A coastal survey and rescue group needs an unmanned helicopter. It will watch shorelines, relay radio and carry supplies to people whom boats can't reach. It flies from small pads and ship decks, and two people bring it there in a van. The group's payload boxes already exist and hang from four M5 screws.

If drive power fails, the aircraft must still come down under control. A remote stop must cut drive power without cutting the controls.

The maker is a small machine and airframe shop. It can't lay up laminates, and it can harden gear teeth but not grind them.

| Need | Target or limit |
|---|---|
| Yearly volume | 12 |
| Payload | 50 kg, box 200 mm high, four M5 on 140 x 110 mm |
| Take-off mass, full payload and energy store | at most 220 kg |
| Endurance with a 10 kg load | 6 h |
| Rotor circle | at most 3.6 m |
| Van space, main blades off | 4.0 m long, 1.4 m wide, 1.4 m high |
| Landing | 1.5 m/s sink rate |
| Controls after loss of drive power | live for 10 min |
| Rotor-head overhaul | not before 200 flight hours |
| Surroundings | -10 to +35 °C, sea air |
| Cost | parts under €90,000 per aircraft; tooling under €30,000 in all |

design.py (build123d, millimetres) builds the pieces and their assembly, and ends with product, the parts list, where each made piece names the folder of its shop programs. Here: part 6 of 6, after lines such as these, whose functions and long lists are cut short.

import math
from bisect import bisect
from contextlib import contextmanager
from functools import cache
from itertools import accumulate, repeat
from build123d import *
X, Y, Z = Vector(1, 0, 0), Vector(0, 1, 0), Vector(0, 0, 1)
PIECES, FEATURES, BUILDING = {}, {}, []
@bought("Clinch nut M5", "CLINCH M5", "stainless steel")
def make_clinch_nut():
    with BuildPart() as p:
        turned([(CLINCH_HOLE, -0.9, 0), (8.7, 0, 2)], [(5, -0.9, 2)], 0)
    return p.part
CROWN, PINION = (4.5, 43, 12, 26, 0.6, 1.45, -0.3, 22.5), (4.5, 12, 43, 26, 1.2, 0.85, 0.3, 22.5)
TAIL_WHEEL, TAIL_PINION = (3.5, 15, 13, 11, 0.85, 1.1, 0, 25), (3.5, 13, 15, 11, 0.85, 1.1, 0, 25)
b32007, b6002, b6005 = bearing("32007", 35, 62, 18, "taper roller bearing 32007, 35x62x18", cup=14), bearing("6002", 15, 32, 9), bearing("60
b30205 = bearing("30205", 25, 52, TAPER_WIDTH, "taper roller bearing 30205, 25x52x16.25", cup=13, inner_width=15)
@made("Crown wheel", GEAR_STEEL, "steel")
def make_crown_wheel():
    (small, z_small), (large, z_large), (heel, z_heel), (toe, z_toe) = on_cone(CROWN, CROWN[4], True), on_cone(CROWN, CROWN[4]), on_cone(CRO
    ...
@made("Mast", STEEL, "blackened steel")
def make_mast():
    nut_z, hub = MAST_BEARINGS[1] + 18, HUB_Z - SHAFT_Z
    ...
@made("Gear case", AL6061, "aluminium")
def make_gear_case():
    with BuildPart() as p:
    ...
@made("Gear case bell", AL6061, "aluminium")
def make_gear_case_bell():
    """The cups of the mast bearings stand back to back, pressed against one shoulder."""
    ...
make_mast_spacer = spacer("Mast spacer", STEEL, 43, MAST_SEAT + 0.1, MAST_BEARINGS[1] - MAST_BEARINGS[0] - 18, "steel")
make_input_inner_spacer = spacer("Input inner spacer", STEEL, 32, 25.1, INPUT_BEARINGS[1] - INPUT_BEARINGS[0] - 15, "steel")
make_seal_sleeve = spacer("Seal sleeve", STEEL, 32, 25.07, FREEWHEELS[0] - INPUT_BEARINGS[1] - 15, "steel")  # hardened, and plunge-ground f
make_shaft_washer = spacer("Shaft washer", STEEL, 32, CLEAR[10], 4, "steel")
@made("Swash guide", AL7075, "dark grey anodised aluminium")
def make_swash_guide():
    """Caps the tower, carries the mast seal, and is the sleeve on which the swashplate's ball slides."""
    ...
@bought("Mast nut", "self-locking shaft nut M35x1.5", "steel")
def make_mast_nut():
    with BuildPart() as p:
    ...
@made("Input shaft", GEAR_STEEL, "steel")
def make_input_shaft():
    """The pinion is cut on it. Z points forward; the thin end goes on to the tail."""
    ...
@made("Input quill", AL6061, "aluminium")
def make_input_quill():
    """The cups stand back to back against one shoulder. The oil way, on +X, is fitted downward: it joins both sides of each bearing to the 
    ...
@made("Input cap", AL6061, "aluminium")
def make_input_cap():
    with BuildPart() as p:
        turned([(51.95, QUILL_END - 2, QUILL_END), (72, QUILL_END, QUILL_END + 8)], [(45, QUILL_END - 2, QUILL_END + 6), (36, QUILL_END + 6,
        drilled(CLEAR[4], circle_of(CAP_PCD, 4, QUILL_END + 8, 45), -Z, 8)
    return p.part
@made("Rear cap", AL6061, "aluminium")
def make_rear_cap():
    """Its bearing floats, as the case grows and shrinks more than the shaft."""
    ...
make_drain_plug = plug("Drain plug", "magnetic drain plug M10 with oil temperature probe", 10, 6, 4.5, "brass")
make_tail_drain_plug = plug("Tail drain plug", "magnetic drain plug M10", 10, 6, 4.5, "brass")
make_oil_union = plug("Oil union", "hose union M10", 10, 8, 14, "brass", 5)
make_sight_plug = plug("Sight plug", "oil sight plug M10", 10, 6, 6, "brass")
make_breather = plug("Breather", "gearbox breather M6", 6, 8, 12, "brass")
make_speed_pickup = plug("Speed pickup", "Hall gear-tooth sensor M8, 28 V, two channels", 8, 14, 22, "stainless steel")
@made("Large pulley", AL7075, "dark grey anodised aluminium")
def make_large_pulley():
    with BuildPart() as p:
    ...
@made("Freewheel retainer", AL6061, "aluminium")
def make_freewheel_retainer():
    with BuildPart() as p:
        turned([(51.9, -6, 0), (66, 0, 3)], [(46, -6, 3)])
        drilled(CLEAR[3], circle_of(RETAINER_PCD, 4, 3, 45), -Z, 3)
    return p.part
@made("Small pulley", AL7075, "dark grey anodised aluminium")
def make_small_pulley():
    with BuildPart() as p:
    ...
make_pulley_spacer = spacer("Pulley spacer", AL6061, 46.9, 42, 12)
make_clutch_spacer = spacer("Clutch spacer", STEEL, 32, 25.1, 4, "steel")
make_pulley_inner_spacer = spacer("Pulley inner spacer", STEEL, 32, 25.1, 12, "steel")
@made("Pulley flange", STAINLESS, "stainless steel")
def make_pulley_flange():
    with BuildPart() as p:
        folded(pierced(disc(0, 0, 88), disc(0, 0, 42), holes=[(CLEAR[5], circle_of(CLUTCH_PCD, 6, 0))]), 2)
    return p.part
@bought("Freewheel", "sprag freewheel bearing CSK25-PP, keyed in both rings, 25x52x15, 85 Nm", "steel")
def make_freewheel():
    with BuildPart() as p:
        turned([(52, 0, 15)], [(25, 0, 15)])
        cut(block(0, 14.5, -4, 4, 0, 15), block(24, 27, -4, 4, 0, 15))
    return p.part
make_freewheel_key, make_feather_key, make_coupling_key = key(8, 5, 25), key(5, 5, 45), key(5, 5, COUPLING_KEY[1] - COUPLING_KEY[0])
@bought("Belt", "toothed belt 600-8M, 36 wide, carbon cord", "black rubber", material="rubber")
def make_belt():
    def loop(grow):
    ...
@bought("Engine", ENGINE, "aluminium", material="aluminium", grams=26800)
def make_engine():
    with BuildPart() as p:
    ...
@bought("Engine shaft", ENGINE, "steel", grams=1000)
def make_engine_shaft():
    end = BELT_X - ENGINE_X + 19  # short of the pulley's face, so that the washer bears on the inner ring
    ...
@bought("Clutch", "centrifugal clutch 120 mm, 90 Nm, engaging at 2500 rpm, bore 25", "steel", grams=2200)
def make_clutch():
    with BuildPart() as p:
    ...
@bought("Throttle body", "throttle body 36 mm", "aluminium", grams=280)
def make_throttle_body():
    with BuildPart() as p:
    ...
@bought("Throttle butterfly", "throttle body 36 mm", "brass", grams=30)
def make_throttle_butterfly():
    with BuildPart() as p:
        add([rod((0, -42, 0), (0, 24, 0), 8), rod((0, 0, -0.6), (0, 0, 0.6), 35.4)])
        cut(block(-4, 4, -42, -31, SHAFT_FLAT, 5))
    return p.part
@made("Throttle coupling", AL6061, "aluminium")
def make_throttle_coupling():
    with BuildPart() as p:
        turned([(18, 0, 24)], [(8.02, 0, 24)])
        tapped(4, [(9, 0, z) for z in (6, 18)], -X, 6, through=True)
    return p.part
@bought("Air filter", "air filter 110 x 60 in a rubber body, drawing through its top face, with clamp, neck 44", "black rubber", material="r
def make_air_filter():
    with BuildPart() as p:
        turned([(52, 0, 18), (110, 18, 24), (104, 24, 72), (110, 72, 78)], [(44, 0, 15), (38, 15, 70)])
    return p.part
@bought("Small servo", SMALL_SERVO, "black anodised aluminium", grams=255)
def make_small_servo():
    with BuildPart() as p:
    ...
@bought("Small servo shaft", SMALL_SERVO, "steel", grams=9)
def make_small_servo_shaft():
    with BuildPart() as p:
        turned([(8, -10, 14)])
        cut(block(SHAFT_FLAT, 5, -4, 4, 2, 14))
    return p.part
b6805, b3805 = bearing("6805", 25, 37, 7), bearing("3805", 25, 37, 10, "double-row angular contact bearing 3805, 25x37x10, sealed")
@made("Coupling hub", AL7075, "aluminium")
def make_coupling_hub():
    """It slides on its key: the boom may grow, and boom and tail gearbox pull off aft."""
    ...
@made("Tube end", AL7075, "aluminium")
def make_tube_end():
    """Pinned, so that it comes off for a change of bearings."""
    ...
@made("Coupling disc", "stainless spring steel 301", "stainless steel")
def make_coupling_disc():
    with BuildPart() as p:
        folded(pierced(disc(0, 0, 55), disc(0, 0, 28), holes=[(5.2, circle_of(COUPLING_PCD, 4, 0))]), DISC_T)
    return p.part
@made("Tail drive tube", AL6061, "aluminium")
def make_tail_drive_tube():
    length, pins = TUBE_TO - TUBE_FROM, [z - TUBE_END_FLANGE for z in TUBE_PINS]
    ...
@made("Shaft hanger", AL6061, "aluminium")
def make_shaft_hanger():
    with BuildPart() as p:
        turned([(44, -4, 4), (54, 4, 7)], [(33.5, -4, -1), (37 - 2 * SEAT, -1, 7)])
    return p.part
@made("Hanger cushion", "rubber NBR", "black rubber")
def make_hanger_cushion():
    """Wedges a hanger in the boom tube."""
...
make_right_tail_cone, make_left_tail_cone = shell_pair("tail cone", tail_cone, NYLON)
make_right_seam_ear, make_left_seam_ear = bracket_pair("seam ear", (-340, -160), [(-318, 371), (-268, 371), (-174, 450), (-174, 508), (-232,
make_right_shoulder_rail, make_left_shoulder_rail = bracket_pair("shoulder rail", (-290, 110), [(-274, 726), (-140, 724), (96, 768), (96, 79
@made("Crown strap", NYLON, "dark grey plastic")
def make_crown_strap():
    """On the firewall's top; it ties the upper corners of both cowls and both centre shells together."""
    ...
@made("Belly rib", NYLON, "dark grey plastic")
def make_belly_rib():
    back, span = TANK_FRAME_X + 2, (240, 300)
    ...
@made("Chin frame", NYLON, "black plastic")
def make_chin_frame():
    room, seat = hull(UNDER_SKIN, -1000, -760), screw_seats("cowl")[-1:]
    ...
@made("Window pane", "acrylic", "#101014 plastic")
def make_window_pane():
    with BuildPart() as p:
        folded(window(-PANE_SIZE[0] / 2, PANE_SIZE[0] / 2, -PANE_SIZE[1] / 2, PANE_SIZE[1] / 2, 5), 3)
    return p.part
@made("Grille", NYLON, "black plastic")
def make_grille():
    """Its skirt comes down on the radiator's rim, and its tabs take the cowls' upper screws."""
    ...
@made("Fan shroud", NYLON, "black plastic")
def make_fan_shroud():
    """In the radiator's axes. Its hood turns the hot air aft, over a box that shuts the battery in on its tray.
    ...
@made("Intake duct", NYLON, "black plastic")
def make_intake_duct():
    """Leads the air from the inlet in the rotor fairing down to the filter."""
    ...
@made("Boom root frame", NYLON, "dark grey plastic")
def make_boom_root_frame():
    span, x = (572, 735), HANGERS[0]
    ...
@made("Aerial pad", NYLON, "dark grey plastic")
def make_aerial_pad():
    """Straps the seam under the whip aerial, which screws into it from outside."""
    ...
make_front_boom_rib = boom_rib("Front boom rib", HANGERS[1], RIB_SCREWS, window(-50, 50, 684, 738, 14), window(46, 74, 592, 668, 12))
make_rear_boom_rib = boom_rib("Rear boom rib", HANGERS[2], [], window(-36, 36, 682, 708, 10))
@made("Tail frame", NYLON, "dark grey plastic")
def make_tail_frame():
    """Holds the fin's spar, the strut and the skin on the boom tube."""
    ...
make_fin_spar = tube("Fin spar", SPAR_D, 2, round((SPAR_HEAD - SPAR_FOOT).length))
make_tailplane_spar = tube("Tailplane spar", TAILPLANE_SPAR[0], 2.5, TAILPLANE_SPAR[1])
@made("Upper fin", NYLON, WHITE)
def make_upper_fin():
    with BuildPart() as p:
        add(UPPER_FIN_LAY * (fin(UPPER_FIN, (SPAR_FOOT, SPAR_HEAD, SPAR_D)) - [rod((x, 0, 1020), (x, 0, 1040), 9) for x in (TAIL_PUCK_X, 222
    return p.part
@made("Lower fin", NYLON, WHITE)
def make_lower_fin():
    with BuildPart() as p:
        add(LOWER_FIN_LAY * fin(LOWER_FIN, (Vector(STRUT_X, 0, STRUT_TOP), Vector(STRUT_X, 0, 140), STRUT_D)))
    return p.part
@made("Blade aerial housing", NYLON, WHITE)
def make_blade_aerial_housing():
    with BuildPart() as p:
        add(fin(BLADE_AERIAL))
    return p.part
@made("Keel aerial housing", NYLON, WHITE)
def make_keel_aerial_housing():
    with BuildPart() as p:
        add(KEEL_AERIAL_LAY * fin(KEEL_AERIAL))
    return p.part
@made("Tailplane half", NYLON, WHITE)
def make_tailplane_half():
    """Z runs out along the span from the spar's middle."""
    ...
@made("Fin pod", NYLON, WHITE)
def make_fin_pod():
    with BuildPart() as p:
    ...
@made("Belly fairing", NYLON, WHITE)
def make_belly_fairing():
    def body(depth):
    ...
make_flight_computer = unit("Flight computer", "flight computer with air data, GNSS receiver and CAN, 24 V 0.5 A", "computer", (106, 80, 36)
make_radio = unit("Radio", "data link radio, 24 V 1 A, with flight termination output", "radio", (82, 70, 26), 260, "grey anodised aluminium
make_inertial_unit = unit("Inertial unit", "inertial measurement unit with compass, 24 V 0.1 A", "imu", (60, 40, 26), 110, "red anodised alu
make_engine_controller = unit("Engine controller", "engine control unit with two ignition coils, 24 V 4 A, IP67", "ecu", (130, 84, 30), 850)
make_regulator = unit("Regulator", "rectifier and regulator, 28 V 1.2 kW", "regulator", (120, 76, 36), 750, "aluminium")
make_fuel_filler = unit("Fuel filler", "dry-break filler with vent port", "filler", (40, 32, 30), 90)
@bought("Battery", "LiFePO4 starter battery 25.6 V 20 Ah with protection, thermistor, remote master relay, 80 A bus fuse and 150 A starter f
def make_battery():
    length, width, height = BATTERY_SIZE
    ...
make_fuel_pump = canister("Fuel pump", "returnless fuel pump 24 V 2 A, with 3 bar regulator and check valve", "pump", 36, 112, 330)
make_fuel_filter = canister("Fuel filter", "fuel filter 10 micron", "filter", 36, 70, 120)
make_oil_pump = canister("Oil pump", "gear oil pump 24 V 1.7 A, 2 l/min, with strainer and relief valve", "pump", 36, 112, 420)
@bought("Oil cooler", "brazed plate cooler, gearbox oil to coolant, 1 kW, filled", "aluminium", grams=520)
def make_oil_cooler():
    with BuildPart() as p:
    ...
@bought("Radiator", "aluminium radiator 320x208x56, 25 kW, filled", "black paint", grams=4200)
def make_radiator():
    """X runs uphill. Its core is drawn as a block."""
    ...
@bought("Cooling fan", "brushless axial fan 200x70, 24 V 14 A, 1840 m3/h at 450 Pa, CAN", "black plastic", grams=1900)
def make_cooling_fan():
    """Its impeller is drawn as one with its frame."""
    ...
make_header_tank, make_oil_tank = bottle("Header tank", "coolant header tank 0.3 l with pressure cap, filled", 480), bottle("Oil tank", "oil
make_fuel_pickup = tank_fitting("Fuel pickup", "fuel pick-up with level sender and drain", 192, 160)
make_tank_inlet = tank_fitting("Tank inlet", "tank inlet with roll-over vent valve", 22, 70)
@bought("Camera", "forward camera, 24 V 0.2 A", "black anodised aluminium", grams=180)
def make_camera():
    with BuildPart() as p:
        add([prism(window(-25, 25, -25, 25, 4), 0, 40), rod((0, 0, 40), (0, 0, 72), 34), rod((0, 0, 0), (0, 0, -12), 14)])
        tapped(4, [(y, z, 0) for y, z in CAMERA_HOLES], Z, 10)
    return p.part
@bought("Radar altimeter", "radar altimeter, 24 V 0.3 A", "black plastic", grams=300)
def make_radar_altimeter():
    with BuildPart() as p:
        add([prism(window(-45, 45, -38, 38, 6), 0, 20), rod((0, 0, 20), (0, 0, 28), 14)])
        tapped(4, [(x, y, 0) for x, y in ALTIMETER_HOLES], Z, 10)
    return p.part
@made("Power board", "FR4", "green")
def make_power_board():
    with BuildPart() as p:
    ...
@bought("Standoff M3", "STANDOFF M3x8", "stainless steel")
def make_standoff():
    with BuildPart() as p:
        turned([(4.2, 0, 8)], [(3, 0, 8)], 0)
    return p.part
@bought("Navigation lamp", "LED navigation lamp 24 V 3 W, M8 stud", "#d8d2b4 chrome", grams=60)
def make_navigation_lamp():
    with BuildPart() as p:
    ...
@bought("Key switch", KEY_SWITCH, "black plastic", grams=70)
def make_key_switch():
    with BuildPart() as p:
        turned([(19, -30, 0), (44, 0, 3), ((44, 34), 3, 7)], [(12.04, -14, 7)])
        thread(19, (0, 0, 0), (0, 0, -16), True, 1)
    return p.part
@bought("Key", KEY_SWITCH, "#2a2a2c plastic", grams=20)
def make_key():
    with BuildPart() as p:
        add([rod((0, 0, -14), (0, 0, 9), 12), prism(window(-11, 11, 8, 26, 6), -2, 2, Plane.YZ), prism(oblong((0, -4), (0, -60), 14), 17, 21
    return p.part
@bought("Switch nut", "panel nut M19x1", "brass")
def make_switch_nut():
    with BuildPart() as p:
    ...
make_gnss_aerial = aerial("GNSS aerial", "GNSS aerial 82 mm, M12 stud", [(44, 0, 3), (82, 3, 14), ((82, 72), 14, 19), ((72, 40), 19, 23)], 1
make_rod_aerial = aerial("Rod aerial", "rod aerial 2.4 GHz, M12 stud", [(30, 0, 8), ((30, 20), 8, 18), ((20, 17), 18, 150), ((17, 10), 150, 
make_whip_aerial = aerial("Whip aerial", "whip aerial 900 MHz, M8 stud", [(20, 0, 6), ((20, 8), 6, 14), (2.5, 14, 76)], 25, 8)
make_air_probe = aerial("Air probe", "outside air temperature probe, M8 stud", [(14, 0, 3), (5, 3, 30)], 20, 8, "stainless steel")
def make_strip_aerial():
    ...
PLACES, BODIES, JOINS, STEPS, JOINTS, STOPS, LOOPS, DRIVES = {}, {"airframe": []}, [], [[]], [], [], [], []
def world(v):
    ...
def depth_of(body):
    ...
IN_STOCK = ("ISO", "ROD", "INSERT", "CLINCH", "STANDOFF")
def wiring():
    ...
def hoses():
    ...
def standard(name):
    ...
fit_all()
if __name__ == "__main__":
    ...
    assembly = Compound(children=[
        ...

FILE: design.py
        *[place * make_gnss_aerial() for place in PLACES["GNSS aerial"]],  # GNSS aerial
        *[place * make_rod_aerial() for place in PLACES["Rod aerial"]],  # Rod aerial
        *[place * make_whip_aerial() for place in PLACES["Whip aerial"]],  # Whip aerial
        *[place * make_air_probe() for place in PLACES["Air probe"]],  # Air probe
        *[place * make_strip_aerial() for place in PLACES["Strip aerial"]],  # Strip aerial
        *[place * standard("Cap screw M5x12") for place in PLACES["Cap screw M5x12"]],  # Cap screw M5x12
        *[place * standard("Cap screw M4x16") for place in PLACES["Cap screw M4x16"]],  # Cap screw M4x16
        *[place * standard("Rod end M6 ball") for place in PLACES["Rod end M6 ball"]],  # Rod end M6 ball
        *[place * standard("Rod end M6 housing") for place in PLACES["Rod end M6 housing"]],  # Rod end M6 housing
        *[place * standard("Thin nut M6") for place in PLACES["Thin nut M6"]],  # Thin nut M6
        *[place * standard("Cap screw M6x20") for place in PLACES["Cap screw M6x20"]],  # Cap screw M6x20
        *[place * standard("Cap screw M6x16") for place in PLACES["Cap screw M6x16"]],  # Cap screw M6x16
        *[place * standard("Cap screw M8x20") for place in PLACES["Cap screw M8x20"]],  # Cap screw M8x20
        *[place * standard("Cap screw M4x10") for place in PLACES["Cap screw M4x10"]],  # Cap screw M4x10
        *[place * standard("Grommet 36x1") for place in PLACES["Grommet 36x1"]],  # Grommet 36x1
        *[place * standard("Grommet 14x1") for place in PLACES["Grommet 14x1"]],  # Grommet 14x1
        *[place * standard("Cap screw M4x8") for place in PLACES["Cap screw M4x8"]],  # Cap screw M4x8
        *[place * standard("Rivet 5x6") for place in PLACES["Rivet 5x6"]],  # Rivet 5x6
        *[place * standard("Lip seal 32") for place in PLACES["Lip seal 32"]],  # Lip seal 32
        *[place * standard("Lip seal 15") for place in PLACES["Lip seal 15"]],  # Lip seal 15
        *[place * standard("Cap screw M5x14") for place in PLACES["Cap screw M5x14"]],  # Cap screw M5x14
        *[place * standard("Spring pin 8x20") for place in PLACES["Spring pin 8x20"]],  # Spring pin 8x20
        *[place * standard("Lip seal 30") for place in PLACES["Lip seal 30"]],  # Lip seal 30
        *[place * standard("Cap screw M5x20") for place in PLACES["Cap screw M5x20"]],  # Cap screw M5x20
        *[place * standard("Cap screw M5x16") for place in PLACES["Cap screw M5x16"]],  # Cap screw M5x16
        *[place * standard("Cap screw M5x35") for place in PLACES["Cap screw M5x35"]],  # Cap screw M5x35
        *[place * standard("Cap screw M10x20") for place in PLACES["Cap screw M10x20"]],  # Cap screw M10x20
        *[place * standard("Grommet 14x2") for place in PLACES["Grommet 14x2"]],  # Grommet 14x2
        *[place * standard("Rivet 5x8") for place in PLACES["Rivet 5x8"]],  # Rivet 5x8
        *[place * standard("Rivet 5x4") for place in PLACES["Rivet 5x4"]],  # Rivet 5x4
        *[place * standard("Rivet 5x5") for place in PLACES["Rivet 5x5"]],  # Rivet 5x5
        *[place * standard("Grommet 22x3") for place in PLACES["Grommet 22x3"]],  # Grommet 22x3
        *[place * standard("Cap screw M3x8") for place in PLACES["Cap screw M3x8"]],  # Cap screw M3x8
        *[place * standard("Cap screw M5x50") for place in PLACES["Cap screw M5x50"]],  # Cap screw M5x50
        *[place * standard("Cap screw M3x35") for place in PLACES["Cap screw M3x35"]],  # Cap screw M3x35
        *[place * standard("Set screw M4x5") for place in PLACES["Set screw M4x5"]],  # Set screw M4x5
        *[place * standard("Washer M10") for place in PLACES["Washer M10"]],  # Washer M10
        *[place * standard("Grommet 36x2") for place in PLACES["Grommet 36x2"]],  # Grommet 36x2
        *[place * standard("Insert M4") for place in PLACES["Insert M4"]],  # Insert M4
        *[place * standard("Cap screw M4x12") for place in PLACES["Cap screw M4x12"]],  # Cap screw M4x12
        *[place * standard("Cap screw M5x10") for place in PLACES["Cap screw M5x10"]],  # Cap screw M5x10
        *[place * standard("Cap screw M8x30") for place in PLACES["Cap screw M8x30"]],  # Cap screw M8x30
        *[place * standard("Spring pin 6x18") for place in PLACES["Spring pin 6x18"]],  # Spring pin 6x18
        *[place * standard("Cap screw M4x20") for place in PLACES["Cap screw M4x20"]],  # Cap screw M4x20
        *[place * standard("Spring pin 5x45") for place in PLACES["Spring pin 5x45"]],  # Spring pin 5x45
        *[place * standard("Lock nut M10") for place in PLACES["Lock nut M10"]],  # Lock nut M10
        *[place * standard("Cap screw M12x25") for place in PLACES["Cap screw M12x25"]],  # Cap screw M12x25
        *[place * standard("Insert M12") for place in PLACES["Insert M12"]],  # Insert M12
        *[place * standard("Button screw M4x10") for place in PLACES["Button screw M4x10"]],  # Button screw M4x10
        *[place * standard("Insert M8") for place in PLACES["Insert M8"]],  # Insert M8
        *[place * standard("Spring pin 5x24") for place in PLACES["Spring pin 5x24"]],  # Spring pin 5x24
        *[place * standard("Washer M5") for place in PLACES["Washer M5"]],  # Washer M5
        *[place * standard("Cap screw M5x8") for place in PLACES["Cap screw M5x8"]],  # Cap screw M5x8
        *[place * standard("Set screw M4x6") for place in PLACES["Set screw M4x6"]],  # Set screw M4x6
        *[place * standard("Rod end M4 ball") for place in PLACES["Rod end M4 ball"]],  # Rod end M4 ball
        *[place * standard("Rod end M4 housing") for place in PLACES["Rod end M4 housing"]],  # Rod end M4 housing
        *[place * standard("Thin nut M4") for place in PLACES["Thin nut M4"]],  # Thin nut M4
        *[place * standard("Dowel 5x45") for place in PLACES["Dowel 5x45"]],  # Dowel 5x45
        *[place * standard("Spring pin 5x26") for place in PLACES["Spring pin 5x26"]],  # Spring pin 5x26
        *[place * standard("Washer M8") for place in PLACES["Washer M8"]],  # Washer M8
        *[place * standard("Lock nut M8") for place in PLACES["Lock nut M8"]],  # Lock nut M8
        *[place * standard("Thin nut M8") for place in PLACES["Thin nut M8"]],  # Thin nut M8
        *[place * standard("Rivet 3x1.6") for place in PLACES["Rivet 3x1.6"]],  # Rivet 3x1.6
        *[place * standard("Exhaust screw M8x20") for place in PLACES["Exhaust screw M8x20"]],  # Exhaust screw M8x20
        *[place * standard("Hanger bush") for place in PLACES["Hanger bush"]],  # Hanger bush
        *[place * standard("Wide washer M6") for place in PLACES["Wide washer M6"]],  # Wide washer M6
        *[place * standard("Washer M14") for place in PLACES["Washer M14"]],  # Washer M14
        *[place * standard("Lock nut M14") for place in PLACES["Lock nut M14"]],  # Lock nut M14
    ])

    product = {
        "name": "KARI MPUH unmanned multipurpose helicopter",
        "yearly": 12,
        "pieces": {name: {**entry, **({"threads": FEATURES[name]["threads"]} if FEATURES[name]["threads"] and not entry.get("bought", "").startswith(IN_STOCK) else {})} for name, (_, entry) in PIECES.items() if name in PLACES},
        "bodies": BODIES,
        "joins": JOINS,
        "joints": sorted(JOINTS, key=lambda j: depth_of(j["moves"])),
        "stops": STOPS,
        "loops": LOOPS,
        "couples": [{"follows": "drive shaft", "drive": "main rotor", "ratio": CROWN[1] / PINION[1], "between": ["Input shaft-1", "Crown wheel-1"]},
                    {"follows": "engine", "drive": "drive shaft", "between": ["Small pulley-1", "Large pulley-1"], "belt": "Belt-1"},
                    {"follows": "tail rotor", "drive": "drive shaft", "ratio": TAIL_WHEEL[1] / TAIL_PINION[1], "between": ["Tail rotor shaft-1", "Tail wheel shaft-1"]}],
        "drives": DRIVES,
        "tools": [{"on": "Keel plate-1", "at": world((-20, 0, KEEL_Z - DOUBLER_T - POST_LENGTH - SPACER_LENGTH)), "payload_kg": 50}],
        "carries": [{"on": [f"Payload spacer-{k + 1}" for k in range(len(PAYLOAD_POSTS))], "newtons": 490}],
        "balances": True,

        # 28 V bus, 43 A from the alternator through the regulator (10 mm2), buffered by the battery (25.6 V, 80 A fuse, 16 mm2); both end on the power board's M5 terminals. It fuses each branch and joins the CAN pairs.
        # Starter: its own pair of 25 mm2 from the battery, 150 A fuse. The key's first pole closes the battery's master relay. The heavy leads are pairs of single cores; each other lead has both its cores.
        # Swashplate servos (own drivers and encoders): 15 A each for 12.7 A peak, one lead each with power and CAN. Tail and throttle servos: 5 A for 2 x 2 A peak.
        # Cooling, 20 A: the radiator's fan (14 A, own driver, on CAN) and the gearbox's oil pump (1.7 A), each on cores of 2.5 mm2 to suit that fuse.
        # Avionics, 5 A: two flight computers, which feed and read the radios, inertial unit, camera, radar altimeter, air probe, rotor speed pickup, oil probe and fuel level. Lamps: 2 A.
        # Engine, 10 A, behind the stop relay: the engine controller, which works injection, both spark plugs, the starter's solenoid and both fuel pumps.
        # The key's second pole and the radio's termination output lie in series with that relay's coil: either cuts ignition and fuel, and the servos stay powered.
        "cables": wiring() + hoses(),
        "order": STEPS[0],
        "show": [{"move": {"throttle": 70, "main rotor": -360}, "seconds": 1.5},
                 {"move": {"main rotor": -1080, "left servo": -18, "right servo": -18, "aft servo": -18, "tail servo": 30}, "seconds": 1.5, "steady": True},
                 {"move": {"main rotor": -1800, "left servo": -8, "right servo": -8, "aft servo": 4, "tail servo": -30}, "seconds": 1.5, "steady": True},
                 {"move": {"main rotor": -2520, "left servo": -14, "right servo": 2, "aft servo": -6, "tail servo": 0}, "seconds": 1.5, "steady": True}],
        "spec": {"volts": 28, "grams": 120000, "flows": [{"of": "exhaust gas", "bar": 0.2, "in": world(PORT + Y * 12), "out": world(TAILPIPE_MOUTH), "bore": 12}]},
    }
